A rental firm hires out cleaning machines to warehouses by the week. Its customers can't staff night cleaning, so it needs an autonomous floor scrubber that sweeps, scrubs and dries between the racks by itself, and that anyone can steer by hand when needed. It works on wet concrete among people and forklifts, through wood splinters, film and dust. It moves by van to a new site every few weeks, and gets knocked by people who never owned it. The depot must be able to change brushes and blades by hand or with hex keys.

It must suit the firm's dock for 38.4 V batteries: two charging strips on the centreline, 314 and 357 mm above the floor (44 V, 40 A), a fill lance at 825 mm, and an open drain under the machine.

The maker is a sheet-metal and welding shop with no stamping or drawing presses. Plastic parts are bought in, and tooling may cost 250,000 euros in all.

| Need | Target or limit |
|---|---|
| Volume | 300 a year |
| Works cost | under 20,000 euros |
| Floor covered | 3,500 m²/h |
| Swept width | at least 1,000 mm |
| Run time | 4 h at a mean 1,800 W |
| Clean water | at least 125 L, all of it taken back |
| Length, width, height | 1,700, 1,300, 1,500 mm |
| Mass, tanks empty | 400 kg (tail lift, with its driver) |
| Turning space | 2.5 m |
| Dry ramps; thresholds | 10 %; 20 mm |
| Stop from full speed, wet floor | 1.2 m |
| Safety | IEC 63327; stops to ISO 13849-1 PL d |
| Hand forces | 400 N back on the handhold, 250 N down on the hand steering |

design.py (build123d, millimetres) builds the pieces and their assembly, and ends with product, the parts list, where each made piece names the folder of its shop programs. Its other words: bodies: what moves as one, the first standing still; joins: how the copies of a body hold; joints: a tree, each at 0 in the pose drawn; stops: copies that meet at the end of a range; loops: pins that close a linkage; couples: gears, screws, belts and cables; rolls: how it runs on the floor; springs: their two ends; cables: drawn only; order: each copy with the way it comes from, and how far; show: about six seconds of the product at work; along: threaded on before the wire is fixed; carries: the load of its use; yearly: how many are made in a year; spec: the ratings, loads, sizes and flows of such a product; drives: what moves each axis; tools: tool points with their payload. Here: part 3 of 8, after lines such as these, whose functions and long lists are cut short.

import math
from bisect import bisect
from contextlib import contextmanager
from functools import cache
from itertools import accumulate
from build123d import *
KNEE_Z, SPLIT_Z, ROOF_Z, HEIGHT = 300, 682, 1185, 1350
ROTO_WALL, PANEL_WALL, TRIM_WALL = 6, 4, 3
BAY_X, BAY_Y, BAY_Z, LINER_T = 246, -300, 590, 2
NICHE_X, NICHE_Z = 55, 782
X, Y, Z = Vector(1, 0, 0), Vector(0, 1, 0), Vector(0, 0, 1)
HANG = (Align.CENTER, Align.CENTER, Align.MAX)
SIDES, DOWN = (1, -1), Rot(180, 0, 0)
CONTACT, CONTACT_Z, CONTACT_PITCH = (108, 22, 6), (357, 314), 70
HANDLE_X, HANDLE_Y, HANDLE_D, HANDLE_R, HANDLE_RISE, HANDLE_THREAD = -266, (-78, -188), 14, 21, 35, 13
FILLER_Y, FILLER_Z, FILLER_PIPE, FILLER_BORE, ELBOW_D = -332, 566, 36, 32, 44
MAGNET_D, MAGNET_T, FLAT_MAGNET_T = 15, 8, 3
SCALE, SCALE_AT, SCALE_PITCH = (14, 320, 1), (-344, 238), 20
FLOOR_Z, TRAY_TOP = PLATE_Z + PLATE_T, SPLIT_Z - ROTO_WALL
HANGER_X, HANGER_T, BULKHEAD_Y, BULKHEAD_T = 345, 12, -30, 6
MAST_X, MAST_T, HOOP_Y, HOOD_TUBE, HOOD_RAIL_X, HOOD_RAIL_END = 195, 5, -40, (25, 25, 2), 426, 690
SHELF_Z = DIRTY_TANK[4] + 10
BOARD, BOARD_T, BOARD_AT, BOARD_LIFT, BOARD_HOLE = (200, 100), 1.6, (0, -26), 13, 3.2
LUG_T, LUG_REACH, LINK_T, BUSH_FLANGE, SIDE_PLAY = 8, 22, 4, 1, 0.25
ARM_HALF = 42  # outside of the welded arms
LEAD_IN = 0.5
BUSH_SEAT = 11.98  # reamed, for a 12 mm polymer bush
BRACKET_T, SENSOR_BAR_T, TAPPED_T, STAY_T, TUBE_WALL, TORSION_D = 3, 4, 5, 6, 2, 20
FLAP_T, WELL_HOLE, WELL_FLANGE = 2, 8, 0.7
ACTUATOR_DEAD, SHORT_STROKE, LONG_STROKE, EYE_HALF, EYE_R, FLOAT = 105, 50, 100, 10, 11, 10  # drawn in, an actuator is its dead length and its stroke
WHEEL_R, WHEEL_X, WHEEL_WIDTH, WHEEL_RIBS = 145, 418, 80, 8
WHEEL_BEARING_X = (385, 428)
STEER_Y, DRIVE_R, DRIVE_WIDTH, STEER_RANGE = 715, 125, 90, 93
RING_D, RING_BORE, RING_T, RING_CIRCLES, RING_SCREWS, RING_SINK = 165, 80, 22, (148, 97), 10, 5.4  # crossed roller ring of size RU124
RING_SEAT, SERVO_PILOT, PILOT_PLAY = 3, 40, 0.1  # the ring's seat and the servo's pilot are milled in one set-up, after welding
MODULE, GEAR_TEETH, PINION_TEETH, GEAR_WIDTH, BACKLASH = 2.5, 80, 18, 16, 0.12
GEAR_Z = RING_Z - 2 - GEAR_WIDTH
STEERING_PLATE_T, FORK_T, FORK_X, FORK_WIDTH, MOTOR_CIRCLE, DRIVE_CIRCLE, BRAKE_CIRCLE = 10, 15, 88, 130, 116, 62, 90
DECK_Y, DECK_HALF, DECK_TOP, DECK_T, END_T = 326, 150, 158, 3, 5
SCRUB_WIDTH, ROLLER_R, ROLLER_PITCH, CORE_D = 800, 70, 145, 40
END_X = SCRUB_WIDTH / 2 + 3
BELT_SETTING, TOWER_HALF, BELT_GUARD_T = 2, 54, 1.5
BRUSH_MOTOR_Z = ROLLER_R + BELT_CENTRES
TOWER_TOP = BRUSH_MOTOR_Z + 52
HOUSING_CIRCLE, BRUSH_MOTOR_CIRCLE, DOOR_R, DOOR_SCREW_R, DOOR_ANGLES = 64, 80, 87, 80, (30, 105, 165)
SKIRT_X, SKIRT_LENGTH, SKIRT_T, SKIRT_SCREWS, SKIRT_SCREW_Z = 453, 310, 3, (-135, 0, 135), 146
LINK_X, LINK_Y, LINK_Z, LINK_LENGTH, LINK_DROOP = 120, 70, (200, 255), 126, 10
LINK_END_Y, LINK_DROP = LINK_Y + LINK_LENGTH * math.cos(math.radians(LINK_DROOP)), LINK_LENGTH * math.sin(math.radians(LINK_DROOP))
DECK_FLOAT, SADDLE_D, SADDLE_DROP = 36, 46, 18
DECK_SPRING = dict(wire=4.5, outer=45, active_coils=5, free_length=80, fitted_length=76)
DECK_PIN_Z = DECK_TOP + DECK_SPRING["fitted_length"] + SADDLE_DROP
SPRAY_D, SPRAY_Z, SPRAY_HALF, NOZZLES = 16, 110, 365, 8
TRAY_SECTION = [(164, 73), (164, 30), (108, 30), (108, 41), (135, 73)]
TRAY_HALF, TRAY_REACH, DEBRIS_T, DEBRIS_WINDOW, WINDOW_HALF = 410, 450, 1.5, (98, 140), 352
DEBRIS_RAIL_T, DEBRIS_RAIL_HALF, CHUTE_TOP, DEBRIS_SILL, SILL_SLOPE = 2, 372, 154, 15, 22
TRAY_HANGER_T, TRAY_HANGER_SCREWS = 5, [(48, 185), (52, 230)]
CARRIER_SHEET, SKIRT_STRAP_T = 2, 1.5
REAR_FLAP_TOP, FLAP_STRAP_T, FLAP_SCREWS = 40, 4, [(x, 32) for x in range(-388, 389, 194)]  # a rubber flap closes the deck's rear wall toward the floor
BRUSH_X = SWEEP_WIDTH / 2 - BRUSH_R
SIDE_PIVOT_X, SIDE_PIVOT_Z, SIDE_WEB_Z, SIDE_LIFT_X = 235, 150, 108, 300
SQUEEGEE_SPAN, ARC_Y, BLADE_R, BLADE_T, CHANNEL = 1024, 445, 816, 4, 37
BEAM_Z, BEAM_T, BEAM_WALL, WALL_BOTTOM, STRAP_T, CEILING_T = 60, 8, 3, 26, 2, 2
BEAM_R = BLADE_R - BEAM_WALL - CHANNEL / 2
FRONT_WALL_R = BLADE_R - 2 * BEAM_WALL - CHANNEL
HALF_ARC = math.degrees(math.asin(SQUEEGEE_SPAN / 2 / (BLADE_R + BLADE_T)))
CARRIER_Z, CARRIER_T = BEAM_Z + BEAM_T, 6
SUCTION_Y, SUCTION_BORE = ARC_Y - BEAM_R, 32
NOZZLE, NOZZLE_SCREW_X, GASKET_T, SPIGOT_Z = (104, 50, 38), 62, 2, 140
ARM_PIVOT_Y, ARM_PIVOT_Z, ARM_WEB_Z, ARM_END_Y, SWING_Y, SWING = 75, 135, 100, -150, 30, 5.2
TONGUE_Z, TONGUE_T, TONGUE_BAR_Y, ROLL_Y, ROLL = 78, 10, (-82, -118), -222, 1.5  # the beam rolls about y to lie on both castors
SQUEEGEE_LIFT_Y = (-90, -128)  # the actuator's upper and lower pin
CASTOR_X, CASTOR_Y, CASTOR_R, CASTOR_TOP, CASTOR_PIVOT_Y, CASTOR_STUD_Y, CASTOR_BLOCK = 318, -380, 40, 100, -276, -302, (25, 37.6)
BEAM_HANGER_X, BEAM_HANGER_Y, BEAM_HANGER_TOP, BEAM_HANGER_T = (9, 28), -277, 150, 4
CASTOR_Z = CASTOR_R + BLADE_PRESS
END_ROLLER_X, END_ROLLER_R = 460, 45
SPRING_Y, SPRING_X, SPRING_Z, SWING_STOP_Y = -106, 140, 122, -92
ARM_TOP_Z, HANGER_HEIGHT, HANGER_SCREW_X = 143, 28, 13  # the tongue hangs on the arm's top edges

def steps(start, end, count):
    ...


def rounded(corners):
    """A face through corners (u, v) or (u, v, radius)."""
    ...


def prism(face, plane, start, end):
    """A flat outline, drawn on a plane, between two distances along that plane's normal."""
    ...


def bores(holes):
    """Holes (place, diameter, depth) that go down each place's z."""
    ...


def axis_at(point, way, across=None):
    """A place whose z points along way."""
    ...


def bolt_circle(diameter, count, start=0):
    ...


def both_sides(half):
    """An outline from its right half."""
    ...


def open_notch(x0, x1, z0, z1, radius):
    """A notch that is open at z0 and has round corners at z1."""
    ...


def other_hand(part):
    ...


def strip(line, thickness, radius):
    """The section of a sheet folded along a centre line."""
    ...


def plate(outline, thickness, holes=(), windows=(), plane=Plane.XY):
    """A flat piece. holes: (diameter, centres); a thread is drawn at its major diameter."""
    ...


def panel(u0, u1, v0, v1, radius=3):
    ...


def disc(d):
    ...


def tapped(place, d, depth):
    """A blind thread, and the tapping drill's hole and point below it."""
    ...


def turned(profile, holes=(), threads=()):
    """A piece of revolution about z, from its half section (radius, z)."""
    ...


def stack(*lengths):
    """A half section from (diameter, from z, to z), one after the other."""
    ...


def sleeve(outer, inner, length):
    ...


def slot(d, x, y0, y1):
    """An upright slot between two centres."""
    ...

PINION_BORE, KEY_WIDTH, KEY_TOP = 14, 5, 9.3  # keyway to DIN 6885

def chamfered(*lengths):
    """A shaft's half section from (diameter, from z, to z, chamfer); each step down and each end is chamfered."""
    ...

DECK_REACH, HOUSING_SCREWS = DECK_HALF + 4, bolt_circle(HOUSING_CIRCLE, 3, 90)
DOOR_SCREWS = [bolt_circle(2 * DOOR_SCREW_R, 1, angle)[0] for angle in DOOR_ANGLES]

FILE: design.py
def make_deck_end():
    """Each end carries the motor of one roller, in slots that set its belt; the other roller slides out through the arch."""
    drive, idle, top = -ROLLER_PITCH / 2, ROLLER_PITCH / 2, DECK_TOP + 6
    outline = rounded([(-DECK_REACH, 22, 8), (DECK_REACH, 22, 4), (DECK_REACH, top, 8), (drive + TOWER_HALF, top, 10), (drive + TOWER_HALF, TOWER_TOP, 5), (drive - TOWER_HALF, TOWER_TOP, 5), (drive - TOWER_HALF, top, 10), (-DECK_REACH, top, 8)])
    threads = [(drive + u, ROLLER_R + v) for u, v in HOUSING_SCREWS] + [(idle + u, ROLLER_R + v) for u, v in DOOR_SCREWS] + [(y, SKIRT_SCREW_Z) for y in SKIRT_SCREWS]
    slots = [slot(d, drive + u, BRUSH_MOTOR_Z + v - BELT_SETTING, BRUSH_MOTOR_Z + v + BELT_SETTING) for d, (u, v) in [(40.3, (0, 0)), *((6.6, at) for at in bolt_circle(BRUSH_MOTOR_CIRCLE, 4, 45))]]
    return plate(outline, END_T, [(47.2, [(drive, ROLLER_R)]), (5, threads)], [*slots, slot(2 * ROLLER_R + 4, idle, 0, ROLLER_R)], Plane.YZ)


def make_idler_door():
    """Closes the arch and carries the idle hub; about the roller's axis."""
    with BuildSketch() as outline:
        Circle(DOOR_R)
        add(panel(-100, DECK_REACH - ROLLER_PITCH / 2, 22 - ROLLER_R, 100), mode=Mode.INTERSECT)
    return plate(outline.sketch, END_T, [(47.2, [(0, 0)]), (5, HOUSING_SCREWS), (5.5, DOOR_SCREWS)])


BELT_GUARD_DEPTH, BELT_GUARD_R = SKIRT_X - END_X - END_T - 2, 3.5
BELT_GUARD_CORNERS = [(TOWER_HALF - BELT_GUARD_T / 2, 22), (TOWER_HALF - BELT_GUARD_T / 2, TOWER_TOP - BELT_GUARD_T / 2), (0.2, TOWER_TOP - BELT_GUARD_T / 2)]


def make_belt_guard():
    """Half of the hood round a belt."""
    with BuildPart() as guard:
        with BuildSketch(Plane.YZ):
            add(strip(BELT_GUARD_CORNERS, BELT_GUARD_T, BELT_GUARD_R))
        extrude(amount=BELT_GUARD_DEPTH / 2, both=True)
    return guard.part


def make_deck_tower():
    y, top = LINK_END_Y - DECK_Y, LINK_Z[1] - LINK_DROP + 15
    return plate(rounded([(y - 12, DECK_TOP), (y + 70, DECK_TOP), (y + 14, top, 14), (y - 14, top, 12)]), LUG_T, [(8, [(y, z - LINK_DROP) for z in LINK_Z])], plane=Plane.YZ)


def make_lift_link():
    return plate(panel(-14, LINK_LENGTH + 14, -14, 14, 13), LINK_T, [(BUSH_SEAT, [(0, 0), (LINK_LENGTH, 0)])], plane=Plane.YZ.offset(-LINK_T / 2))


LINK_INNER = LINK_X + SIDE_PLAY + BUSH_FLANGE


def make_torsion_tube():
    return sleeve(TORSION_D, TORSION_D - 2 * TUBE_WALL, 2 * LINK_INNER)


SPRAY_HOLES = [(axis_at((0, -SPRAY_D / 2, z), -Y), 2, 4) for z in steps(22, 2 * SPRAY_HALF - 22, NOZZLES - 1)]


def make_spray_bar():
    return turned([(SPRAY_D / 2 - TUBE_WALL, 0), (SPRAY_D / 2, 0), (SPRAY_D / 2, 2 * SPRAY_HALF), (SPRAY_D / 2 - TUBE_WALL, 2 * SPRAY_HALF)], SPRAY_HOLES)


TRAY_FRONT, TRAY_FLOOR, TRAY_BACK = TRAY_SECTION[1][0], TRAY_SECTION[1][1], TRAY_SECTION[2][0]
TRAY_CATCH = axis_at((-TRAY_HALF, TRAY_FRONT - 18, TRAY_FLOOR + 20), -X)
RAIL_PLAY = (DEBRIS_T + DEBRIS_RAIL_T) / 2 + 0.75
DEBRIS_RAIL_WALL, DEBRIS_RAIL_WIDTH = 37, TRAY_FRONT - TRAY_BACK + 2 * RAIL_PLAY + DEBRIS_RAIL_T
DEBRIS_RAIL_FOOT = ((TRAY_FRONT + TRAY_BACK) / 2, TRAY_FLOOR - DEBRIS_T / 2 - DEBRIS_RAIL_T)
DEBRIS_RAIL_HOLES = [(Pos(x, DEBRIS_RAIL_FOOT[0], DEBRIS_RAIL_FOOT[1] + DEBRIS_RAIL_T), 22, DEBRIS_RAIL_T + 1) for x in steps(-320, 320, 16)]
CATCH_TAB_WIDTH, CATCH_TAB_X, CATCH_TAB_Z = 25, -TRAY_HALF - FLAT_MAGNET_T - DEBRIS_RAIL_T / 2, DEBRIS_RAIL_FOOT[1] + DEBRIS_RAIL_T / 2
CATCH_TAB_CORNERS = [(CATCH_TAB_X, TRAY_CATCH.position.Z + 12), (CATCH_TAB_X, CATCH_TAB_Z), (-DEBRIS_RAIL_HALF, CATCH_TAB_Z)]
CHUTE_Z, HANGER_FACE = TRAY_SECTION[4][1] + 2, HANGER_X + HANGER_T


def make_debris_tray():
    """A drawer of 1.5 l that is pulled out to the right by a finger hole; water runs out of its floor. It is of a magnetic stainless steel."""
    t, end, (_, lip), (_, knee), top = DEBRIS_T, TRAY_HALF - DEBRIS_T / 2, TRAY_SECTION[0], TRAY_SECTION[3], TRAY_SECTION[4]
    with BuildPart() as tray:
        with BuildSketch(Plane.YZ):
            add(strip(TRAY_SECTION, t, 2))
        extrude(amount=TRAY_HALF - 5, both=True)
        ends = prism(strip([(-end, TRAY_BACK), (-end, TRAY_FRONT), (end, TRAY_FRONT), (end, TRAY_BACK)], t, 2), Plane.XY, TRAY_FLOOR + 3, lip)
        add(ends - prism(rounded([(TRAY_BACK, knee), top, (TRAY_BACK, top[1])]), Plane.YZ, -TRAY_REACH, TRAY_REACH))
        with BuildSketch(Plane.XY.offset(TRAY_FLOOR - t / 2)):
            add(panel(0, TRAY_REACH, TRAY_FRONT - 40, TRAY_FRONT - 3, 8))
            with Locations((TRAY_REACH - 19, TRAY_FRONT - 21.5)):
                Circle(13, mode=Mode.SUBTRACT)
        extrude(amount=t)
        add(bores([(Pos(x, (TRAY_FRONT + TRAY_BACK) / 2, TRAY_FLOOR + t), 4.5, 3) for x in steps(-320, 320, 16)]), mode=Mode.SUBTRACT)
    return tray.part


def make_tray_rail():
    """A channel that the tray slides in, 27 over the floor."""
    with BuildPart() as rail:
        with BuildSketch(Plane.YZ):
            with Locations(DEBRIS_RAIL_FOOT):
                Rectangle(DEBRIS_RAIL_WIDTH, DEBRIS_RAIL_WALL, align=(Align.CENTER, Align.MIN))
            with Locations(Vector(DEBRIS_RAIL_FOOT) + Y * DEBRIS_RAIL_T):
                Rectangle(DEBRIS_RAIL_WIDTH - 2 * DEBRIS_RAIL_T, DEBRIS_RAIL_WALL, align=(Align.CENTER, Align.MIN), mode=Mode.SUBTRACT)
        extrude(amount=DEBRIS_RAIL_HALF, both=True)
        add(bores(DEBRIS_RAIL_HOLES), mode=Mode.SUBTRACT)
    return rail.part


def make_catch_tab():
    """Carries the magnet, beyond the rail's left end."""
    with BuildPart() as tab:
        with BuildSketch(Plane.XZ.offset(-TRAY_CATCH.position.Y)):
            add(strip(CATCH_TAB_CORNERS, DEBRIS_RAIL_T, DEBRIS_RAIL_T))
        extrude(amount=CATCH_TAB_WIDTH / 2, both=True)
    return tab.part


def make_tray_hanger():
    """Screwed to an axle hanger; it carries the rail and closes the chute's end."""
    back, bottom, (_, top) = TRAY_BACK - RAIL_PLAY - DEBRIS_RAIL_T / 2, TRAY_FLOOR - DEBRIS_T / 2 - DEBRIS_RAIL_T, TRAY_HANGER_SCREWS[1]
    outline = rounded([(34, top + 16, 10), (34, 150, 30), (back - 22, bottom, 6), (back, bottom), (back, bottom + DEBRIS_RAIL_WALL + 1), (TRAY_SECTION[4][0] - 2, CHUTE_Z), (TRAY_FRONT + 2, CHUTE_Z, 3),
                       (TRAY_FRONT + 2, CHUTE_TOP + 5, 5), (96, CHUTE_TOP + 5, 20), (70, top + 16, 10)])
    return plate(outline, TRAY_HANGER_T, [(9, TRAY_HANGER_SCREWS)], plane=Plane.YZ)


def make_debris_chute():
    """Stands behind the housing's window, and turns what the rollers throw down into the tray."""
    t, back = DEBRIS_RAIL_T, TRAY_SECTION[4][0]
    with BuildPart() as chute:
        with BuildSketch(Plane.YZ):
            add(strip([(TRAY_FRONT, CHUTE_TOP - t / 2), (back, CHUTE_TOP - t / 2), (back, CHUTE_Z)], t, t))
        extrude(amount=HANGER_FACE, both=True)
    return chute.part


def make_debris_sill():
    """Leads the debris from the window over the tray's lip; it rises and sinks within the chute."""
    return plate(panel(-WINDOW_HALF, WINDOW_HALF, -DEBRIS_SILL, 0, 1), DEBRIS_RAIL_T)


def make_deck_lug():
    """One cheek of the deck's fork. Lifted, the deck hangs on the slot's upper end."""
    reach = DECK_PIN_Z - DECK_TOP
    return plate(rounded(both_sides([(30, 0), (15, reach + 14, 12)])), LINK_T, windows=[slot(10.4, 0, reach - DECK_FLOAT, reach - 0.2)], plane=Plane.YZ)


SPRING_GUIDE_D = DECK_SPRING["outer"] - 2 * DECK_SPRING["wire"] - 1
SADDLE_RIM, SADDLE_FLOOR = SADDLE_DROP + 17, SADDLE_DROP - EYE_R - 3
SPRING_SADDLE = [*chamfered((SPRING_GUIDE_D, -8, 0, 1), (SADDLE_D, 0, SADDLE_RIM, 0.5))[:-1], (16.5, SADDLE_RIM), (16, SADDLE_RIM - 0.5), (16, SADDLE_FLOOR), (0, SADDLE_FLOOR)]
SADDLE_HOLE = (axis_at((SADDLE_D / 2, 0, SADDLE_DROP), X), 10.2, SADDLE_D + 1)
SADDLE_THREADS = [(axis_at((0, s * SADDLE_D / 2, SADDLE_DROP + 12), s * Y), 5, 8) for s in SIDES]


def make_spring_saddle():
    """A cup round the actuator's eye, on the same pin, that bears on the spring. Two set screws keep it square to the rod."""
    return turned(SPRING_SADDLE, [SADDLE_HOLE, *SADDLE_THREADS])


def make_spring_seat():
    return plate(disc(SPRING_GUIDE_D), STAY_T)


def make_deck_spring():
    """Its coils are drawn as a tube"""
    return sleeve(DECK_SPRING["outer"], DECK_SPRING["outer"] - 2 * DECK_SPRING["wire"], DECK_SPRING["fitted_length"])


# Along x, from the inner face of the deck's end.
# A lip seal keeps the brush's water and grit out of the bearing, and a narrow gap round the shaft closes the dry side.
HOUSING_FLANGE, HOUSING_LENGTH, SEAL_W, BEARING_Z = END_T + 8, 22, 7, 8.5
BEARING_END = BEARING_Z + 11
ROLLER_HOUSING = [(18, 0), (22.95, 0), (23.45, 0.5), (23.45, END_T), (40, END_T), (40, HOUSING_FLANGE - 0.5), (39.5, HOUSING_FLANGE), (23, HOUSING_FLANGE), (23, HOUSING_LENGTH - 0.5), (22.5, HOUSING_LENGTH),
                  (8, HOUSING_LENGTH), (8, BEARING_END + 0.8), (14.5, BEARING_END + 0.8), (14.5, BEARING_END), (17.495, BEARING_END), (17.495, 1.4)]
HOUSING_HOLES = [(Pos(x, y, HOUSING_FLANGE), 5.5, 9) for x, y in HOUSING_SCREWS]
HUB_STEPS = [(CORE_D - 0.1, -38, -3, 1), (46, -3, -1, 0.3)]
SHAFT_END, PULLEY_PIN_Z, CORE_PIN_Z = 48, 43, -16


def hub_section(out):
    """Up to the end of the bearing's seat, k5 in a 6202; the seal runs on the step before it."""
    *land, (r, z), (step_r, step_z), foot, seat_end, tip, centre = chamfered(*HUB_STEPS, (20, -1, out + BEARING_Z, 1), (15.01, out + BEARING_Z, out + BEARING_END + 2, 0.5))
    return [*land, (r, z - 1.5), (step_r, step_z), foot, seat_end, tip, centre]


IDLER_HUB = hub_section(END_T)
DRIVE_HUB = [*hub_section(0)[:-2], (14.97 / 2, BEARING_END + 3), *chamfered((14.97, BEARING_END + 3, SHAFT_END, 0.5))[-3:]]
DRIVE_HUB_HOLES = [(axis_at((CORE_D / 2, 0, CORE_PIN_Z), X), 6, CORE_D + 1), (axis_at((7.5, 0, PULLEY_PIN_Z), X), 5, 16)]


def make_roller_housing():
    return turned(ROLLER_HOUSING, HOUSING_HOLES)


def make_drive_hub():
    return turned(DRIVE_HUB, DRIVE_HUB_HOLES)


def make_idler_hub():
    return turned(IDLER_HUB)


SKIRT_BOTTOM, SKIRT_TOP, SKIRT_R, SKIRT_HOLE = 0.5, SKIRT_SCREW_Z + 12, 3, 5.5


def skirt_plate(bottom, thickness, length=SKIRT_LENGTH):
    return plate(panel(-length / 2, length / 2, bottom, SKIRT_TOP, SKIRT_R), thickness, [(SKIRT_HOLE, [(y, SKIRT_SCREW_Z) for y in SKIRT_SCREWS])], plane=Plane.YZ)


def make_skirt_carrier():
    """Backs the skirt, and is the lid of the belt's hood."""
    half, (rear, front) = SKIRT_LENGTH / 2, (s * TOWER_HALF - ROLLER_PITCH / 2 for s in (-1, 1))
    outline = rounded([(y, z, SKIRT_R) for y, z in ((-half, 30), (half, 30), (half, SKIRT_TOP), (front, SKIRT_TOP), (front, TOWER_TOP), (rear, TOWER_TOP), (rear, SKIRT_TOP), (-half, SKIRT_TOP))])
    return plate(outline, CARRIER_SHEET, [(SKIRT_HOLE, [(y, SKIRT_SCREW_Z) for y in SKIRT_SCREWS])], plane=Plane.YZ)


def make_skirt():
    return skirt_plate(SKIRT_BOTTOM, SKIRT_T)


def make_skirt_strap():
    return skirt_plate(SKIRT_SCREW_Z - 9, SKIRT_STRAP_T, 2 * SKIRT_SCREWS[-1] + 24)


def make_rear_flap():
    return plate(panel(-SCRUB_WIDTH / 2, SCRUB_WIDTH / 2, SKIRT_BOTTOM, REAR_FLAP_TOP, SKIRT_R), SKIRT_T, [(SKIRT_HOLE, FLAP_SCREWS)], plane=Plane.XZ)

def make_flap_strap():
    return plate(panel(-SCRUB_WIDTH / 2, SCRUB_WIDTH / 2, 2 * FLAP_SCREWS[0][1] - REAR_FLAP_TOP, REAR_FLAP_TOP), FLAP_STRAP_T, [(5, FLAP_SCREWS)], plane=Plane.XZ)


# ---------------------------------------------------------------- arms of the side brushes and the squeegee, along x from their pivots
WEB_START = -15
SIDE_WEB, SIDE_REACH = SIDE_WEB_Z - SIDE_PIVOT_Z, BRUSH_X - SIDE_PIVOT_X
TRAILING_WEB, TRAILING_REACH, TRAILING_TOP = ARM_WEB_Z - ARM_PIVOT_Z, ARM_PIVOT_Y - ARM_END_Y, ARM_TOP_Z - ARM_PIVOT_Z


def arm_cheek(outline, web, lift, holes=()):
    """One side of a welded arm. web: the underside of the level web; lift: where the actuator's screw goes in."""
    return plate(rounded(outline), LINK_T, [(BUSH_SEAT, [(0, 0)]), (17, [(lift, web + LINK_T + LUG_REACH)]), *holes])


def arm_web(reach, holes):
    return plate(Pos((reach + WEB_START) / 2, 0) * Rectangle(reach - WEB_START, 2 * (ARM_HALF - LINK_T)), LINK_T, holes)


def make_side_arm():
    return arm_web(SIDE_REACH + 36, [(28.3, [(SIDE_REACH, 0)]), (5.5, [(SIDE_REACH + x, y) for x, y in bolt_circle(50, 4, 45)])])


def make_side_arm_cheek():
    tip = SIDE_REACH + 36
    return arm_cheek([(WEB_START - 1, SIDE_WEB), (tip, SIDE_WEB), (tip, SIDE_WEB + 30, 8), (WEB_START - 1, 17, 14)], SIDE_WEB, SIDE_LIFT_X - SIDE_PIVOT_X)


def make_squeegee_arm():
    return arm_web(TRAILING_REACH, [(36.3, [(ARM_PIVOT_Y - SWING_Y, 0)])])


def make_squeegee_arm_cheek():
    outline = [(WEB_START, TRAILING_WEB), (TRAILING_REACH, TRAILING_WEB), (TRAILING_REACH, TRAILING_TOP, 8), (110, TRAILING_TOP), (WEB_START, 16, 13)]
    return arm_cheek(outline, TRAILING_WEB, ARM_PIVOT_Y - SQUEEGEE_LIFT_Y[1], [(4.5, [(ARM_PIVOT_Y - SPRING_Y, SPRING_Z - ARM_PIVOT_Z)])])


BRUSH_HUB_LENGTH = 24
BRUSH_HUB = [(6, 0), (31, 0), (31, 7.5), (30.5, 8), (13, 8), (13, BRUSH_HUB_LENGTH - 0.5), (12.5, BRUSH_HUB_LENGTH), (6 + LEAD_IN, BRUSH_HUB_LENGTH), (6, BRUSH_HUB_LENGTH - LEAD_IN)]
BRUSH_SCREWS = bolt_circle(46, 3, 60)
BRUSH_HUB_THREADS = [(axis_at((13, 0, 16), X), 6, 9), *((Pos(x, y, 8), 5, 9) for x, y in BRUSH_SCREWS)]


def make_brush_hub():
    return turned(BRUSH_HUB, BRUSH_HUB_THREADS)


# ---------------------------------------------------------------- squeegee
SLEEVE_R, SLEEVE_LENGTH, SLEEVE_GAP = 18, 56, 1.8
TONGUE_TOP = TONGUE_Z + TONGUE_T
ROLL_Z = TONGUE_TOP + SLEEVE_R
SWING_SLEEVE = [(12, 0), (SLEEVE_R, 0), (SLEEVE_R, SLEEVE_LENGTH), (12, SLEEVE_LENGTH), (11.49, SLEEVE_LENGTH - 0.5), (11.49, 0.5)]
PIN_LENGTH = SLEEVE_LENGTH + 2 * SLEEVE_GAP
SWING_PIN = chamfered((19.93, 0, PIN_LENGTH, 0.8), (32, PIN_LENGTH, PIN_LENGTH + 6, 1))
SWING_PIN_THREADS = [(axis_at((0, 0, 0), -Z), 10, 24)]


def make_swing_sleeve():
    return turned(SWING_SLEEVE)


def make_swing_pin():
    return turned(SWING_PIN, threads=SWING_PIN_THREADS)


def on_arc(radius, angle):
    """A point of the squeegee's plan; the angle counts from its middle toward the right end."""
    return radius * math.sin(math.radians(angle)), ARC_Y - radius * math.cos(math.radians(angle))


def on_beam(x):
    return on_arc(BEAM_R, math.degrees(math.asin(x / BEAM_R)))


def arc_band(inner, outer, start, end):
    with BuildSketch() as band:
        with BuildLine():
            rims = [ThreePointArc(*(on_arc(r, a) for a in (start, (start + end) / 2, end))) for r in (inner, outer)]
            for tip in (0, 1):
                Line(rims[0] @ tip, rims[1] @ tip)
        make_face()
    return band.sketch


def short_of(angle):
    """From end to end of the squeegee, less an angle at each."""
    return angle - HALF_ARC, HALF_ARC - angle


# The strips that are rolled to the squeegee's arc: inner radius, thickness, the angles of their ends, bottom, top, holes' angles, notches.
STRAP_Z, STRAP_HOLE, REAR_SCREWS, FRONT_SCREWS, LATCH_ANGLE = 44, 5.5, short_of(2.9), (-34, -20, -7, 7, 20, 34), 7.2 - HALF_ARC
STRAP_R, STRAP_SPAN = BLADE_R + BLADE_T, short_of(1.8)
ROLLED = {"rear wall": (BLADE_R - BEAM_WALL, BEAM_WALL, short_of(1.6), WALL_BOTTOM, BEAM_Z, REAR_SCREWS, ()),
          "rear blade": (BLADE_R, BLADE_T, short_of(0), 0, BEAM_Z - 1, REAR_SCREWS, ()),
          "rear strap": (STRAP_R, STRAP_T, (LATCH_ANGLE + 0.3, STRAP_SPAN[1]), WALL_BOTTOM + 2, BEAM_Z - 1, REAR_SCREWS[1:], ()),
          "latch strap": (STRAP_R, STRAP_T, (STRAP_SPAN[0], LATCH_ANGLE - 0.3), WALL_BOTTOM + 2, BEAM_Z - 1, REAR_SCREWS[:1], ()),
          "front wall": (FRONT_WALL_R, BEAM_WALL, short_of(1.6), WALL_BOTTOM, BEAM_Z, FRONT_SCREWS, ()),
          "front blade": (FRONT_WALL_R - BLADE_T, BLADE_T, short_of(1), 0, BEAM_Z - 1, FRONT_SCREWS, steps(-30, 30, 10)),
          "front strap": (FRONT_WALL_R - BLADE_T - STRAP_T, STRAP_T, STRAP_SPAN, WALL_BOTTOM + 2, BEAM_Z - 1, FRONT_SCREWS, ())}
NOTCH = (8, 12)  # lets the water into the channel


def radial(radius, angle, z=STRAP_Z, way=1):
    """A place on the squeegee whose z points to the rear, away from the arc's centre, or with way -1 toward it."""
    x, y = on_arc(radius, angle)
    outward = Vector(x, y - ARC_Y, 0).normalized() * way
    return axis_at((x, y, z), outward, Z.cross(outward))


def rolled(name):
    radius, thickness, ends, bottom, top, holes, notches = ROLLED[name]
    with BuildPart() as band:
        with BuildSketch(Plane.XY.offset(bottom)):
            add(arc_band(radius, radius + thickness, *ends))
        extrude(amount=top - bottom)
        add(bores([(radial(radius + thickness, a), STRAP_HOLE, thickness + 1) for a in holes]), mode=Mode.SUBTRACT)
        for a in notches:
            with Locations(radial(radius, a, bottom)):
                Box(NOTCH[0], 2 * NOTCH[1], 20, mode=Mode.SUBTRACT)
    return band.part


def make_beam_rear_wall():
    return rolled("rear wall")


def make_beam_front_wall():
    return rolled("front wall")


def make_rear_blade():
    return rolled("rear blade")


def make_front_blade():
    return rolled("front blade")


def make_rear_strap():
    return rolled("rear strap")


def make_latch_strap():
    return rolled("latch strap")


def make_channel_ceiling():
    """Keeps the channel between the blades low, so that the air runs fast enough along it to carry the water."""
    return plate(arc_band(FRONT_WALL_R + BEAM_WALL + 0.2, BLADE_R - BEAM_WALL - 0.2, *short_of(1.6)), CEILING_T, [(SUCTION_BORE - 2, [(0, SUCTION_Y)])])


RISER_LENGTH, RISER_WALL = BEAM_Z - WALL_BOTTOM - CEILING_T, 1.5


def make_suction_riser():
    return sleeve(SUCTION_BORE + 2 * RISER_WALL, SUCTION_BORE, RISER_LENGTH)


def make_front_strap():
    return rolled("front strap")


BEAM_KNOBS = [on_beam(s * 150) for s in SIDES]
END_ROLLERS = [on_arc(BEAM_R + 13, s * math.degrees(math.asin(END_ROLLER_X / (BEAM_R + 13)))) for s in SIDES]
NOZZLE_SCREWS = [(s * NOZZLE_SCREW_X, SUCTION_Y) for s in SIDES]
STOP_REACH = SWING_Y - SWING_STOP_Y
STOP_X = (ARM_HALF + STOP_REACH * math.sin(math.radians(SWING))) / math.cos(math.radians(SWING))
TONGUE_HALF = (ROLL_Z - CARRIER_Z - CARRIER_T - (ROLL_Z - TONGUE_Z) * math.cos(math.radians(ROLL))) / math.sin(math.radians(ROLL))


HANGER_SCREW_Z = ARM_TOP_Z + HANGER_HEIGHT / 2


def make_swing_stop():
    """Its slot lets the hanger be set down on the arm."""
    top, hole = ARM_TOP_Z + HANGER_HEIGHT - TONGUE_TOP, HANGER_SCREW_Z - TONGUE_TOP
    return plate(rounded([(0, 0), (44, 0), (2 * HANGER_SCREW_X, top, 6), (0, top, 2)]), LUG_T, windows=[slot(9, HANGER_SCREW_X, hole - 2, hole + 1)], plane=Plane.XZ.offset(-LUG_T / 2))


def make_tongue_hanger():
    """Slides on the arm as the tongue swings, and takes the moment of the raised squeegee off the swing pin: 800 N on the beam give 145 MPa in the tongue."""
    half = STOP_X + 2 * HANGER_SCREW_X
    return plate(panel(-half, half, ARM_TOP_Z, ARM_TOP_Z + HANGER_HEIGHT, 6), LUG_T, [(8, [(s * (STOP_X + HANGER_SCREW_X), HANGER_SCREW_Z) for s in SIDES])], plane=Plane.XZ)


def make_squeegee_tongue():
    """The ends of its cross bar meet the carrier, and so bound the roll"""
    bar = [(x, y, radius) for x, y, radius in zip((50, TONGUE_HALF, TONGUE_HALF, 50), sorted(2 * TONGUE_BAR_Y, reverse=True), (20, 3, 3, 20))]
    outline = rounded(both_sides([(26, SWING_Y + 25, 24), *bar, (30, ROLL_Y, 5)]))
    return plate(outline, TONGUE_T, [(11, [(0, SWING_Y)]), (6, [(s * SPRING_X, SPRING_Y) for s in SIDES])])


ROLL_LUG_Y, ROLL_LUG_TOP, ROLL_LUG_HALF = ROLL_Y - SLEEVE_GAP, ROLL_Z + 17, 78


def make_roll_lug():
    """Stands across the carrier; the hangers brace it from behind."""
    half, foot = ROLL_LUG_HALF, CARRIER_Z + CARRIER_T
    return plate(rounded(both_sides([(half, 0), (half, ROLL_LUG_TOP - foot)])), TONGUE_T, [(11, [(0, ROLL_Z - foot)])], plane=Plane.XZ)


@cache
def make_right_beam_hanger():
    """Braces the roll lug on the carrier, and shields the nozzle. The lug's screw goes in between the two flanges."""
    t, (inner, outer), foot, front = BEAM_HANGER_T, BEAM_HANGER_X, CARRIER_Z + CARRIER_T, ROLL_LUG_Y - TONGUE_T
    with BuildPart() as hanger:
        with BuildSketch(Plane.XY.offset(foot)):
            add(strip([(outer - t / 2, front), (outer - t / 2, BEAM_HANGER_Y + t / 2), (inner, BEAM_HANGER_Y + t / 2)], t, t))
        extrude(amount=BEAM_HANGER_TOP - foot)
        with BuildSketch(Plane.YZ):
            add(rounded([(BEAM_HANGER_Y - 1, foot), (front, foot), (front, ROLL_LUG_TOP), (front - 14, BEAM_HANGER_TOP, 8), (BEAM_HANGER_Y - 1, BEAM_HANGER_TOP)]))
        extrude(amount=outer, mode=Mode.INTERSECT)
    return hanger.part


def make_left_beam_hanger():
    return other_hand(make_right_beam_hanger())


def make_beam_top():
    threads = BEAM_KNOBS + END_ROLLERS + [(s * CASTOR_X, CASTOR_STUD_Y) for s in SIDES]
    return plate(arc_band(FRONT_WALL_R - 14, BLADE_R + 7, *short_of(1.2)), BEAM_T, [(SUCTION_BORE, [(0, SUCTION_Y)]), (8, threads), (5, NOZZLE_SCREWS)])


def make_squeegee_carrier():
    """The beam is clamped in slots that are open to the rear, so it breaks away, with its nozzle, when it snags."""
    notch, front = NOZZLE_SCREW_X + 14, TONGUE_BAR_Y[0] + 4
    outline = rounded(both_sides([(notch, SUCTION_Y + 30, 8), (notch, -366, 6), (176, -352, 15), (228, -290, 25), (165, -130, 40), (165, front, 10)]))
    return plate(outline, CARRIER_T, [(70, [(s * 130, -215) for s in SIDES])], [slot(9, x, y - 50, y) for x, y in BEAM_KNOBS])


CASTOR_PIVOT_Z = CARRIER_Z + CASTOR_BLOCK[0] / 2
CASTOR_GAP, CASTOR_FRONT, CASTOR_BACK = 38, CASTOR_PIVOT_Y + 16, -348
CASTOR_BLOCK_HOLE = (Pos(0, 0, CASTOR_BLOCK[1]), 8.4, CASTOR_BLOCK[1] + 1)


def make_castor_fork():
    """The bridge, welded between two cheeks, without the round of a fold"""
    return plate(Pos(0, (CASTOR_FRONT + CASTOR_BACK) / 2) * Rectangle(CASTOR_GAP, CASTOR_FRONT - CASTOR_BACK), BRACKET_T, [(10, [(0, CASTOR_STUD_Y)])])


def make_castor_cheek():
    top, low = CASTOR_TOP + BRACKET_T, CARRIER_Z + 2
    outline = [(CASTOR_FRONT, top), (CASTOR_FRONT, low, 10), (-332, low, 14), (CASTOR_Y + 4, CASTOR_Z - 19, 12), (CASTOR_Y - 25, CASTOR_Z - 2, 12), (CASTOR_BACK, 92, 10), (CASTOR_BACK, top)]
    return plate(rounded(outline), BRACKET_T, [(8.4, [(CASTOR_Y, CASTOR_Z), (CASTOR_PIVOT_Y, CASTOR_PIVOT_Z)])], plane=Plane.YZ)


def make_castor_block():
    """The fork pivots on a bolt through it."""
    side, length = CASTOR_BLOCK
    return plate(Rectangle(side, side), length, [(CASTOR_BLOCK_HOLE[1], [(0, 0)])])


CENTRING_SPRING = dict(wire=2, outer=14, active_coils=25, free_length=78, fitted_length=SPRING_X - ARM_HALF - 3)


def make_centring_spring():
    """Hooked in the arm's side and on a post of the tongue; coils and hooks are drawn as a tube"""
    return sleeve(CENTRING_SPRING["outer"], CENTRING_SPRING["outer"] - 2 * CENTRING_SPRING["wire"], CENTRING_SPRING["fitted_length"])


# ---------------------------------------------------------------- hand wheel, handle, contacts
HAND_WHEEL_R, HAND_WHEEL_HEIGHT, HAND_WHEEL_RIM, HAND_WHEEL_DISH, HAND_WHEEL_BORE, WHEEL_LIFT = 80, 38, 15, 18, 15, 6
HAND_WHEEL = [(HAND_WHEEL_BORE / 2, LEAD_IN), (HAND_WHEEL_BORE / 2 + LEAD_IN, 0), (14, 0), (14, 10), (22, 10), (62, HAND_WHEEL_HEIGHT - HAND_WHEEL_RIM), (HAND_WHEEL_R, HAND_WHEEL_HEIGHT - HAND_WHEEL_RIM), (HAND_WHEEL_R, HAND_WHEEL_HEIGHT - 1), (HAND_WHEEL_R - 1, HAND_WHEEL_HEIGHT),
              (57, HAND_WHEEL_HEIGHT), (30, HAND_WHEEL_HEIGHT - HAND_WHEEL_DISH), (HAND_WHEEL_BORE / 2, HAND_WHEEL_HEIGHT - HAND_WHEEL_DISH)]
KNOB_AT, KNOB_STUD, KNOB_LENGTH = bolt_circle(136, 1, 36)[0], 12, 76
HAND_WHEEL_SET_SCREW, KNOB_THREAD = (axis_at((14, 0, 5), X), 5, 8), (Pos(*KNOB_AT, HAND_WHEEL_HEIGHT), 8, HAND_WHEEL_RIM + 1)
KNOB_RELIEF = (KNOB_THREAD[0], 8.5, 2.5)
KNOB = chamfered((8, -KNOB_STUD, 0, 0.8), (24, 0, KNOB_LENGTH, 1.5))


def make_hand_wheel():
    return turned(HAND_WHEEL, [HAND_WHEEL_SET_SCREW, KNOB_THREAD, KNOB_RELIEF])


def make_wheel_knob():
    return turned(KNOB)


WHEEL_STAY_T, WHEEL_STAY_HALF, WHEEL_STAY_RUN, PANEL_NUT_T = 8, 20, 64, 5
STAY_DEPTH = TRIM_WALL + 0.7 + PANEL_NUT_T  # from the console's face


def make_wheel_stay():
    """Carries the hand wheel's steering unit, so that no hand leans on the console. Its hole is the origin."""
    tilt, t = math.acos(way_of(ENCODER_PLACE).Z), WHEEL_STAY_T
    along = lambda run: (run, run * math.tan(tilt) - t / 2 / math.cos(tilt))
    face = Rot(0, -math.degrees(tilt), 0)
    with BuildPart() as stay:
        with BuildSketch(Plane.XZ):
            add(strip([along(-40), along(WHEEL_STAY_RUN), (WHEEL_STAY_RUN, SHELF_Z + MAST_T - WHEEL_STAY.position.Z)], t, 1.5 * t))
        extrude(amount=WHEEL_STAY_HALF, both=True)
        add(prism(panel(-WHEEL_STAY_HALF, 200, -WHEEL_STAY_HALF, WHEEL_STAY_HALF, WHEEL_STAY_HALF - 2), Plane(face), -150, 20), mode=Mode.INTERSECT)
        add(bores([(face, 22.3, t + 1)]), mode=Mode.SUBTRACT)
    return stay.part


def make_grab_handle():
    with BuildPart() as handle:
        with BuildLine() as way:
            FilletPolyline(*HANDLE_CORNERS, radius=HANDLE_R)
        with BuildSketch(Plane(HANDLE_THREADS[0][0])):
            Circle(HANDLE_D / 2)
        sweep(path=way.wire())
        add([tapped(*thread) for thread in HANDLE_THREADS], mode=Mode.SUBTRACT)
    return handle.part


NICHE_BACK, NICHE_T, NICHE_KNEE_Z, NECK_D, SHROUD_T = -306, 2.5, 745, 43, 20
FILLER_SEAT = axis_at((0, NICHE_BACK - 36, NICHE_KNEE_Z - 36), Z - Y, X) * Pos(0, 0, NICHE_T / 2)
POCKET_SCREWS = [Pos(s * (NICHE_X + 17), -330, SPLIT_Z + WELL_FLANGE + NICHE_T) for s in SIDES]
NICHE_MOUTH, NICHE_WALL, NICHE_TOP, NICHE_R, NICHE_DRAFT, NICHE_FOOT_DRAFT = -364, NICHE_X + 6, NICHE_Z + 6, 3, 1, 0.6
NICHE_TRIM = [(-400, 650), (NICHE_MOUTH, 650), (NICHE_MOUTH, 694), (-350, 835), (-400, 835)]
NICHE_HOLES = [(FILLER_SEAT, NECK_D, NICHE_T + 1), *((place * Pos(0, 0, -NICHE_T - 0.5) * DOWN, 4.6, NICHE_T + 2) for place in POCKET_SCREWS)]


def niche_form(out):
    """The niche, out from the middle of its wall."""
    back, rear, knee = NICHE_BACK + out, NICHE_MOUTH - 5, NICHE_KNEE_Z - out * (math.sqrt(2) - 1)
    narrowing = lambda y: (y - NICHE_MOUTH) * math.tan(math.radians(NICHE_DRAFT)) - out
    with BuildPart() as form:
        with BuildSketch(Plane.YZ):
            add(rounded([(rear, NICHE_TOP - narrowing(rear)), (back, NICHE_TOP - narrowing(back), NICHE_R + 1 + out), (back, knee, 3 * NICHE_R + out), (rear, knee - back + rear)]))
        extrude(amount=NICHE_WALL + 5, both=True)
        with BuildSketch(Plane.XY.offset(SPLIT_Z - 10)):
            add(rounded(both_sides([(NICHE_WALL - narrowing(y), y) for y in (rear, back + 1)])))
        extrude(amount=NICHE_TOP, mode=Mode.INTERSECT)
        fillet([e for e in form.edges() if abs(e.center().X) > NICHE_X and e.center().Y > rear + 1], NICHE_R + out)
    return form.part


def niche_moulding():
    def foot(s, y):
        half, z = NICHE_T / 2 + (POCKET_SCREWS[0].position.Y - y) * math.tan(math.radians(NICHE_FOOT_DRAFT)), POCKET_SCREWS[0].position.Z - NICHE_T / 2
        leg, toe, top = NICHE_WALL - 1, NICHE_WALL + 20, NICHE_KNEE_Z - 2
        return Wire.make_polygon([(s * x, y, v) for x, v in ((leg - half, z - half), (toe + half, z - half), (toe + half, z + half), (leg + half, z + half), (leg + half, top + half), (leg - half, top + half))])

    with BuildPart() as pocket:
        add([niche_form(NICHE_T / 2), *(Solid.make_loft([foot(s, y) for y in (NICHE_MOUTH - 1, NICHE_BACK - 4)], ruled=True) for s in SIDES)])
        add([niche_form(-NICHE_T / 2), prism(rounded(NICHE_TRIM), Plane.YZ, -100, 100)], mode=Mode.SUBTRACT)
    return pocket.part


def make_filler_pocket():
    """Lines the niche in the tail; its sloping floor carries the neck through which the clean tank is filled by hand."""
    with BuildPart() as pocket:
        add(niche_moulding())
        add(bores(NICHE_HOLES), mode=Mode.SUBTRACT)
    return pocket.part


SHROUD_TOP = BAY_Z - LINER_T - 0.5
SHROUD_SCREWS = [axis_at((s * 48, BAY_Y - SHROUD_T, SHROUD_TOP - 18), -Y) for s in SIDES]


def make_filler_shroud():
    """Keeps feet off the filler's elbow."""
    with BuildPart() as shroud:
        with BuildSketch(Plane.XZ.offset(-BAY_Y)):
            with Locations((0, BAY_Z + 112)):
                Circle(165)
            add(open_notch(-108, 108, SHROUD_TOP, 500, 1), mode=Mode.INTERSECT)
            add(open_notch(-ELBOW_D / 2 - 1, ELBOW_D / 2 + 1, 600, FILLER_Z - ELBOW_D / 2 - 1, 3), mode=Mode.SUBTRACT)
        extrude(amount=SHROUD_T)
        add(bores([(place, 4.6, SHROUD_T + 1) for place in SHROUD_SCREWS]), mode=Mode.SUBTRACT)
    return shroud.part


def make_charging_contact():
    length, height, thickness = CONTACT
    return plate(panel(-length / 2, length / 2, -height / 2, height / 2, 5), thickness, [(5, [(s * CONTACT_PITCH / 2, 0) for s in SIDES])])


SCALE_TICKS = [(SCALE[0] / 2 - 1, SCALE[0] / 2 - (12 if k % 5 == 0 else 7), z) for k, z in enumerate(range(10, SCALE[1], SCALE_PITCH))]


def make_level_scale():
    """Its engraved ticks stand beside the gauge's tube, one to every 9 l."""
    width, length, thickness = SCALE
    with BuildPart() as strip_part:
        add(plate(panel(-width / 2, width / 2, 0, length, 2), thickness))
        add([block(end, start, z - 0.1, z + 0.1, thickness - 0.3, thickness) for start, end, z in SCALE_TICKS], mode=Mode.SUBTRACT)
    return strip_part.part


def make_control_board():
    return plate(panel(-BOARD[0] / 2, BOARD[0] / 2, -BOARD[1] / 2, BOARD[1] / 2), BOARD_T, [(BOARD_HOLE, BOARD_CORNERS)])


# ---------------------------------------------------------------- standard parts
HEADS = {"ISO4762": {3: (5.5, 3), 4: (7, 4), 5: (8.5, 5), 6: (10, 6), 8: (13, 8), 10: (16, 10)}, "ISO7380": {3: (5.7, 1.65), 4: (7.6, 2.2), 5: (9.5, 2.75), 6: (10.5, 3.3)}, "ISO4017": {8: (13, 5.3)}, "TAPPING": {4.2: (8, 3.5)}}
WELD_NUTS = {5: (8, 5.5, 15.5), 8: (13, 8, 22.5)}
NUTS = {8: (13, 6.8, 9.2), 16: (24, 14.8, 19.6), 20: (30, 18, 24)}
WASHERS = {8: (8.4, 16, 1.6), 16: (17, 30, 3), 20: (21, 44, 8)}
BALL_BEARINGS = {6205: (25, 52, 15, 33.6), 6202: (15, 35, 11, 21.4)}


def hexagon(across_flats, z0, z1):
    return prism(rounded(bolt_circle(across_flats / math.cos(math.pi / 6), 6)), Plane.XY, z0, z1)


def block(x0, x1, y0, y1, z0, z1, radius=0):
    return prism(panel(x0, x1, y0, y1, radius) if radius else rounded([(x0, y0), (x1, y0), (x1, y1), (x0, y1)]), Plane.XY, z0, z1)


def rod(d, z0, z1, place=Location()):
    return place * Solid.make_cylinder(d / 2, z1 - z0, Plane.XY.offset(z0))


def unit(solids, cuts=()):
    """The outside of a bought unit."""
    with BuildPart() as part:
        add(solids)
        if cuts:
            add(cuts, mode=Mode.SUBTRACT)
    return part.part


def screw(standard, d, length):
    across, high = HEADS[standard][d]
    if standard == "ISO4017":
        return unit([rod(d, -length, 0), hexagon(across, 0, high)])
    r, cap = across / 2, standard == "ISO4762"
    tip = [(0.4, -length), (d / 2, 0.8 * d - length)] if standard == "TAPPING" else [(d / 2, -length)]
    head = [(r, high)] if cap else [(r, 0.2 * high), (0.8 * r, 0.65 * high), (0.48 * r, high)]
    return unit([turned([(0, -length), *tip, (d / 2, 0), (r, 0), *head, (0, high)])], [hexagon((0.8 if cap else 0.6) * d, 0.45 * high, high + 1)])


def set_screw(d, length):
    return unit([rod(d, -length, 0)], [hexagon(d / 2, -3, 1)])


def stud(d, length):
    return turned(chamfered((d, -length, 0, 0.5)))


def lock_nut(d):
    across, high, collar = NUTS[d]
    return unit([hexagon(across, 0, high), rod(0.9 * across, high, collar)], [rod(d, -1, collar + 1)])


THIN_NUT_T = 4


def plain_nut(d, high):
    return unit([hexagon(NUTS[d][0], 0, high)], [rod(d, -1, high + 1)])


def wing_nut(d):
    wings = prism(rounded(both_sides([(0.75 * d, 0.45 * d), (2.55 * d, 1.6 * d, d / 3), (2.4 * d, 2.6 * d, d / 3), (1.7 * d, 2.6 * d, d / 3), (0.7 * d, 1.3 * d)])), Plane.XZ, -d / 5, d / 5)
    return unit([turned([(0, 0), (d, 0), (0.8 * d, 1.3 * d), (0, 1.3 * d)]), wings], [rod(d, -1, 3 * d)])


def weld_nut(d):
    across, high, flange = WELD_NUTS[d]
    return unit([rod(flange, 0, d / 5), hexagon(across, d / 5, high)], [rod(d, -1, high + 1)])


def washer(d):
    inner, outer, thickness = WASHERS[d]
    return sleeve(outer, inner, thickness)


def spring_pin(d, length):
    """As it sits in its hole, with the slit closed."""
    return unit([turned(chamfered((d + 0.04, 0, length, d / 10)))], [rod(0.6 * d, -1, length + 1)])


def bearing_ring(number, outer):
    bore, outside, width, parting = BALL_BEARINGS[number]
    return sleeve(outside, parting + 0.2, width) if outer else sleeve(parting, bore, width)


def shoulder_screw(length):
    return unit([turned(stack((8, -length - 13, -length), (9.97, -length, 0), (16, 0, 7)))], [hexagon(5, 3, 8)])


def flanged_bush(bore, outer, length, flange, flange_t):
    """The flange's back is z = 0, and the bush runs toward -z."""
    return unit([turned(stack((outer, flange_t - length, 0), (flange, 0, flange_t)))], [rod(bore, -length, 5)])


def wing_screw(d, length):
    wings = prism(rounded(both_sides([(0.75 * d, d / 4), (2.5 * d, d, d / 3), (2.3 * d, 2.5 * d, d / 2), (0.6 * d, 1.3 * d)])), Plane.XZ, -d / 5, d / 5)
    return unit([turned(stack((d, -length, 0), (2 * d, 0, 1.2 * d))), wings])


def thumb_screw(d, length):
    """Its knurl isn't drawn"""
    return turned(chamfered((d, -length, 0, 0.5), (4 * d, 0, 0.8 * d, 0.4)))


def make_roller_seal():
    """As it sits in its bore, with the dust lip toward the brush."""
    return turned([(11.5, 0), (17, 0), (17.52, 0.7), (17.52, 6.3), (17, SEAL_W), (15.5, SEAL_W), (15.5, 2), (12.1, 2), (12.5, 6.2), (11.6, 6.6), (9.8, 4.4), (11.4, 1.6), (9.9, 0.7), (9.9, 0.3)])


WELL_NUT_LENGTH, WELL_THREAD = 12.6, 5


def make_well_nut():
    """A rubber sleeve with a brass nut in its tip. Its screw swells it behind the wall, which isn't drawn"""
    return unit([turned(stack((WELL_HOLE + 0.2, -WELL_NUT_LENGTH, 0), (11, 0, WELL_FLANGE + 0.1)))], [rod(4, -WELL_NUT_LENGTH - 1, 1), rod(4.3, WELL_THREAD - WELL_NUT_LENGTH, 2)])


SLEEVE_GRIP, SLEEVE_FLANGE = PANEL_WALL + 0.75, 1.5


def make_contact_sleeve():
    """Takes the screw's force, so that no current depends on squeezed plastic."""
    return flanged_bush(5.3, 8, SLEEVE_GRIP + SLEEVE_FLANGE, 12, SLEEVE_FLANGE)


def magnet_disc(thickness):
    return turned(stack((MAGNET_D, 0, thickness)))


def make_panel_nut():
    return unit([hexagon(26, 0, PANEL_NUT_T)], [rod(22, -1, PANEL_NUT_T + 1)])


def make_skirt_standoff():
    length = SKIRT_X - END_X - END_T
    return unit([hexagon(8, 0, length), rod(5, -END_T, 0)], [rod(5, length - 12, length + 1)])


# ---------------------------------------------------------------- bought drives but for the wheels and brushes
def ring_holes(circle, sunk_from):
    return [rod(d, *span, Pos(x, y)) for x, y in bolt_circle(circle, RING_SCREWS) for d, span in ((5.5, (0, RING_T)), (9.5, (sunk_from, sunk_from + RING_SINK)))]


def make_ring_outer():
    return unit([sleeve(RING_D, 123.4, RING_T)], ring_holes(RING_CIRCLES[0], 0))


def make_ring_inner():
    return unit([sleeve(123, RING_BORE, RING_T)], ring_holes(RING_CIRCLES[1], RING_T - RING_SINK))


STEERING_SHAFT = FLOOR_Z + STEERING_PLATE_T - GEAR_Z - 1


def make_steering_servo():
    return unit([block(-31, 31, -31, 31, 0, 8, 4), turned(chamfered((SERVO_PILOT, -3, 4, 1))), turned(stack((58, 8, 78), (54, 78, 84), (58, 84, 170), (50, 170, 196))), block(-14, 14, -40, -20, 172, 192, 2)],
                [rod(14.2, -4, 30), *(rod(5.5, -1, 9, Pos(x, y)) for x, y in bolt_circle(70, 4, 45))])


def make_steering_shaft():
    key = block(0, KEY_TOP - 0.2, 0.02 - KEY_WIDTH / 2, KEY_WIDTH / 2 - 0.02, 1 - STEERING_SHAFT, 15 - STEERING_SHAFT)
    return unit([turned(chamfered((PINION_BORE - 0.02, 0.3 - STEERING_SHAFT, GEAR_WIDTH - STEERING_SHAFT, LEAD_IN), (18, GEAR_WIDTH - STEERING_SHAFT, -3.3, 0.2), (14, -3.3, 29.7, LEAD_IN))), key], [rod(5, -60, 13 - STEERING_SHAFT)])


def make_pinion_washer():
    return sleeve(20, 5.3, 2)


# The wheel drive lies along z, from the middle of the wheel.
MOTOR_FACE, MOTOR_END, BRAKE_T, TERMINAL_X = FORK_X + FORK_T, 166, 33, 137


def make_traction_motor():
    tapped = [rod(8, MOTOR_FACE - 1, MOTOR_FACE + 14, Pos(x, y)) for x, y in bolt_circle(MOTOR_CIRCLE, 6)] + [rod(5, MOTOR_END - 10, MOTOR_END + 1, Pos(x, y)) for x, y in bolt_circle(BRAKE_CIRCLE, 3)]
    return unit([turned(stack((90, 20, MOTOR_FACE), (136, MOTOR_FACE, 120), (128, 120, 154), (136, 154, MOTOR_END))), block(-22, 22, 55, 76, TERMINAL_X - 14, TERMINAL_X + 14, 3)], [rod(40.4, 19, 50), *tapped])


def make_traction_output():
    return unit([turned(stack((39.9, -2, 8), (86, 8, 19.6), (40, 19.6, 49.6)))], [rod(8, 7, 19, Pos(x, y)) for x, y in bolt_circle(DRIVE_CIRCLE, 5)])


def make_traction_brake():
    return unit([turned(stack((103, 0, BRAKE_T), (60, BRAKE_T, BRAKE_T + 10)))], [rod(5.5, -1, BRAKE_T + 1, Pos(x, y)) for x, y in bolt_circle(BRAKE_CIRCLE, 3)])


def make_drive_wheel():
    half = DRIVE_WIDTH / 2
    section = [(20, -2), (84, -2), (88, -half), (DRIVE_R - 10, -half), (DRIVE_R, 7 - half), (DRIVE_R, half - 7), (DRIVE_R - 10, half), (88, half), (84, 8), (20, 8)]
    return turned(section, [(Pos(x, y, 8), 9, 11) for x, y in bolt_circle(DRIVE_CIRCLE, 5)])


# The rear wheel lies along z, from the middle of the machine.
WHEEL_IN, WHEEL_OUT, RIM_R = WHEEL_X - WHEEL_WIDTH / 2, WHEEL_X + WHEEL_WIDTH / 2, 113


def make_wheel_centre():
    first, second = WHEEL_BEARING_X
    section = [(25.99, first), (36, first), (40, WHEEL_X - 4), (RIM_R - 8, WHEEL_X - 4), (RIM_R - 6, WHEEL_IN + 2), (RIM_R, WHEEL_IN + 2), (RIM_R, WHEEL_OUT), (RIM_R - 1, WHEEL_OUT + 1), (RIM_R - 6, WHEEL_OUT + 1), (RIM_R - 7, WHEEL_OUT), (RIM_R - 9, WHEEL_OUT - 12),
               (46, WHEEL_OUT - 5), (43, WHEEL_OUT - 0.5), (41, WHEEL_OUT + 1), (30, WHEEL_OUT + 1), *((r, WHEEL_OUT + z) for r, z in ((30, -3.9), (30.7, -3.9), (30.7, -8.3), (30, -8.3))), (30, second + 15), (25.99, second + 15), (25.99, second), (22.5, second), (22.5, first + 15), (25.99, first + 15)]
    with BuildPart() as centre:
        add(turned(section))
        with PolarLocations((RIM_R + 36) / 2, WHEEL_RIBS):
            with Locations((0, 0, WHEEL_OUT - 2)):
                Box(RIM_R - 44, 4, 22, align=HANG)
    return centre.part


def make_rear_tyre():
    return turned([(RIM_R, WHEEL_IN), (WHEEL_R - 6, WHEEL_IN), (WHEEL_R, WHEEL_IN + 6), (WHEEL_R, WHEEL_OUT, 9), (RIM_R, WHEEL_OUT)])


def make_wheel_cap():
    section = [(28.4, -8), (29.7, -8), (30.55, -5), (30.55, -4), (29.95, -4), (29.95, 1.1), (31, 1.1), (31, 12, 6), (0, 13), (0, 11.4), (25, 10.4), (28.4, 7)]
    return turned([(r, WHEEL_OUT + z, *radius) for r, z, *radius in section])


def actuator_eye():
    return rod(2 * EYE_R, 0.3 - EYE_HALF, EYE_HALF - 0.3, axis_at((0, 0, 0), X))


def actuator(stroke):
    """From its upper pin, which lies along x."""
    end = 18 - ACTUATOR_DEAD - stroke
    return unit([actuator_eye(), block(0.3 - EYE_HALF, EYE_HALF - 0.3, -10.5, 10.5, -20, 0), block(-20, 60, -20, 20, -48, -19, 15), rod(33, end, -48), rod(38, -118, -48, Pos(40, 0))],
                [rod(10.1, -20, 20, axis_at((0, 0, 0), X)), rod(18.2, end - 1, -49)])


def actuator_rod(stroke):
    return unit([actuator_eye(), rod(18, 6, ACTUATOR_DEAD + stroke - 50)], [rod(10.1, -20, 20, axis_at((0, 0, 0), X))])


def make_roller_motor():
    return unit([turned(stack((100, -190, -172), (96, -172, -18), (100, -18, 0), (40, 0, 3)))], [rod(12.2, -30, 4), *(rod(6, -12, 1, Pos(x, y)) for x, y in bolt_circle(BRUSH_MOTOR_CIRCLE, 4, 45))])


def make_roller_motor_shaft():
    return unit([turned(chamfered((11.98, -29.7, SHAFT_END, LEAD_IN)))], [block(5, 7, -7, 7, 22, SHAFT_END + 1)])
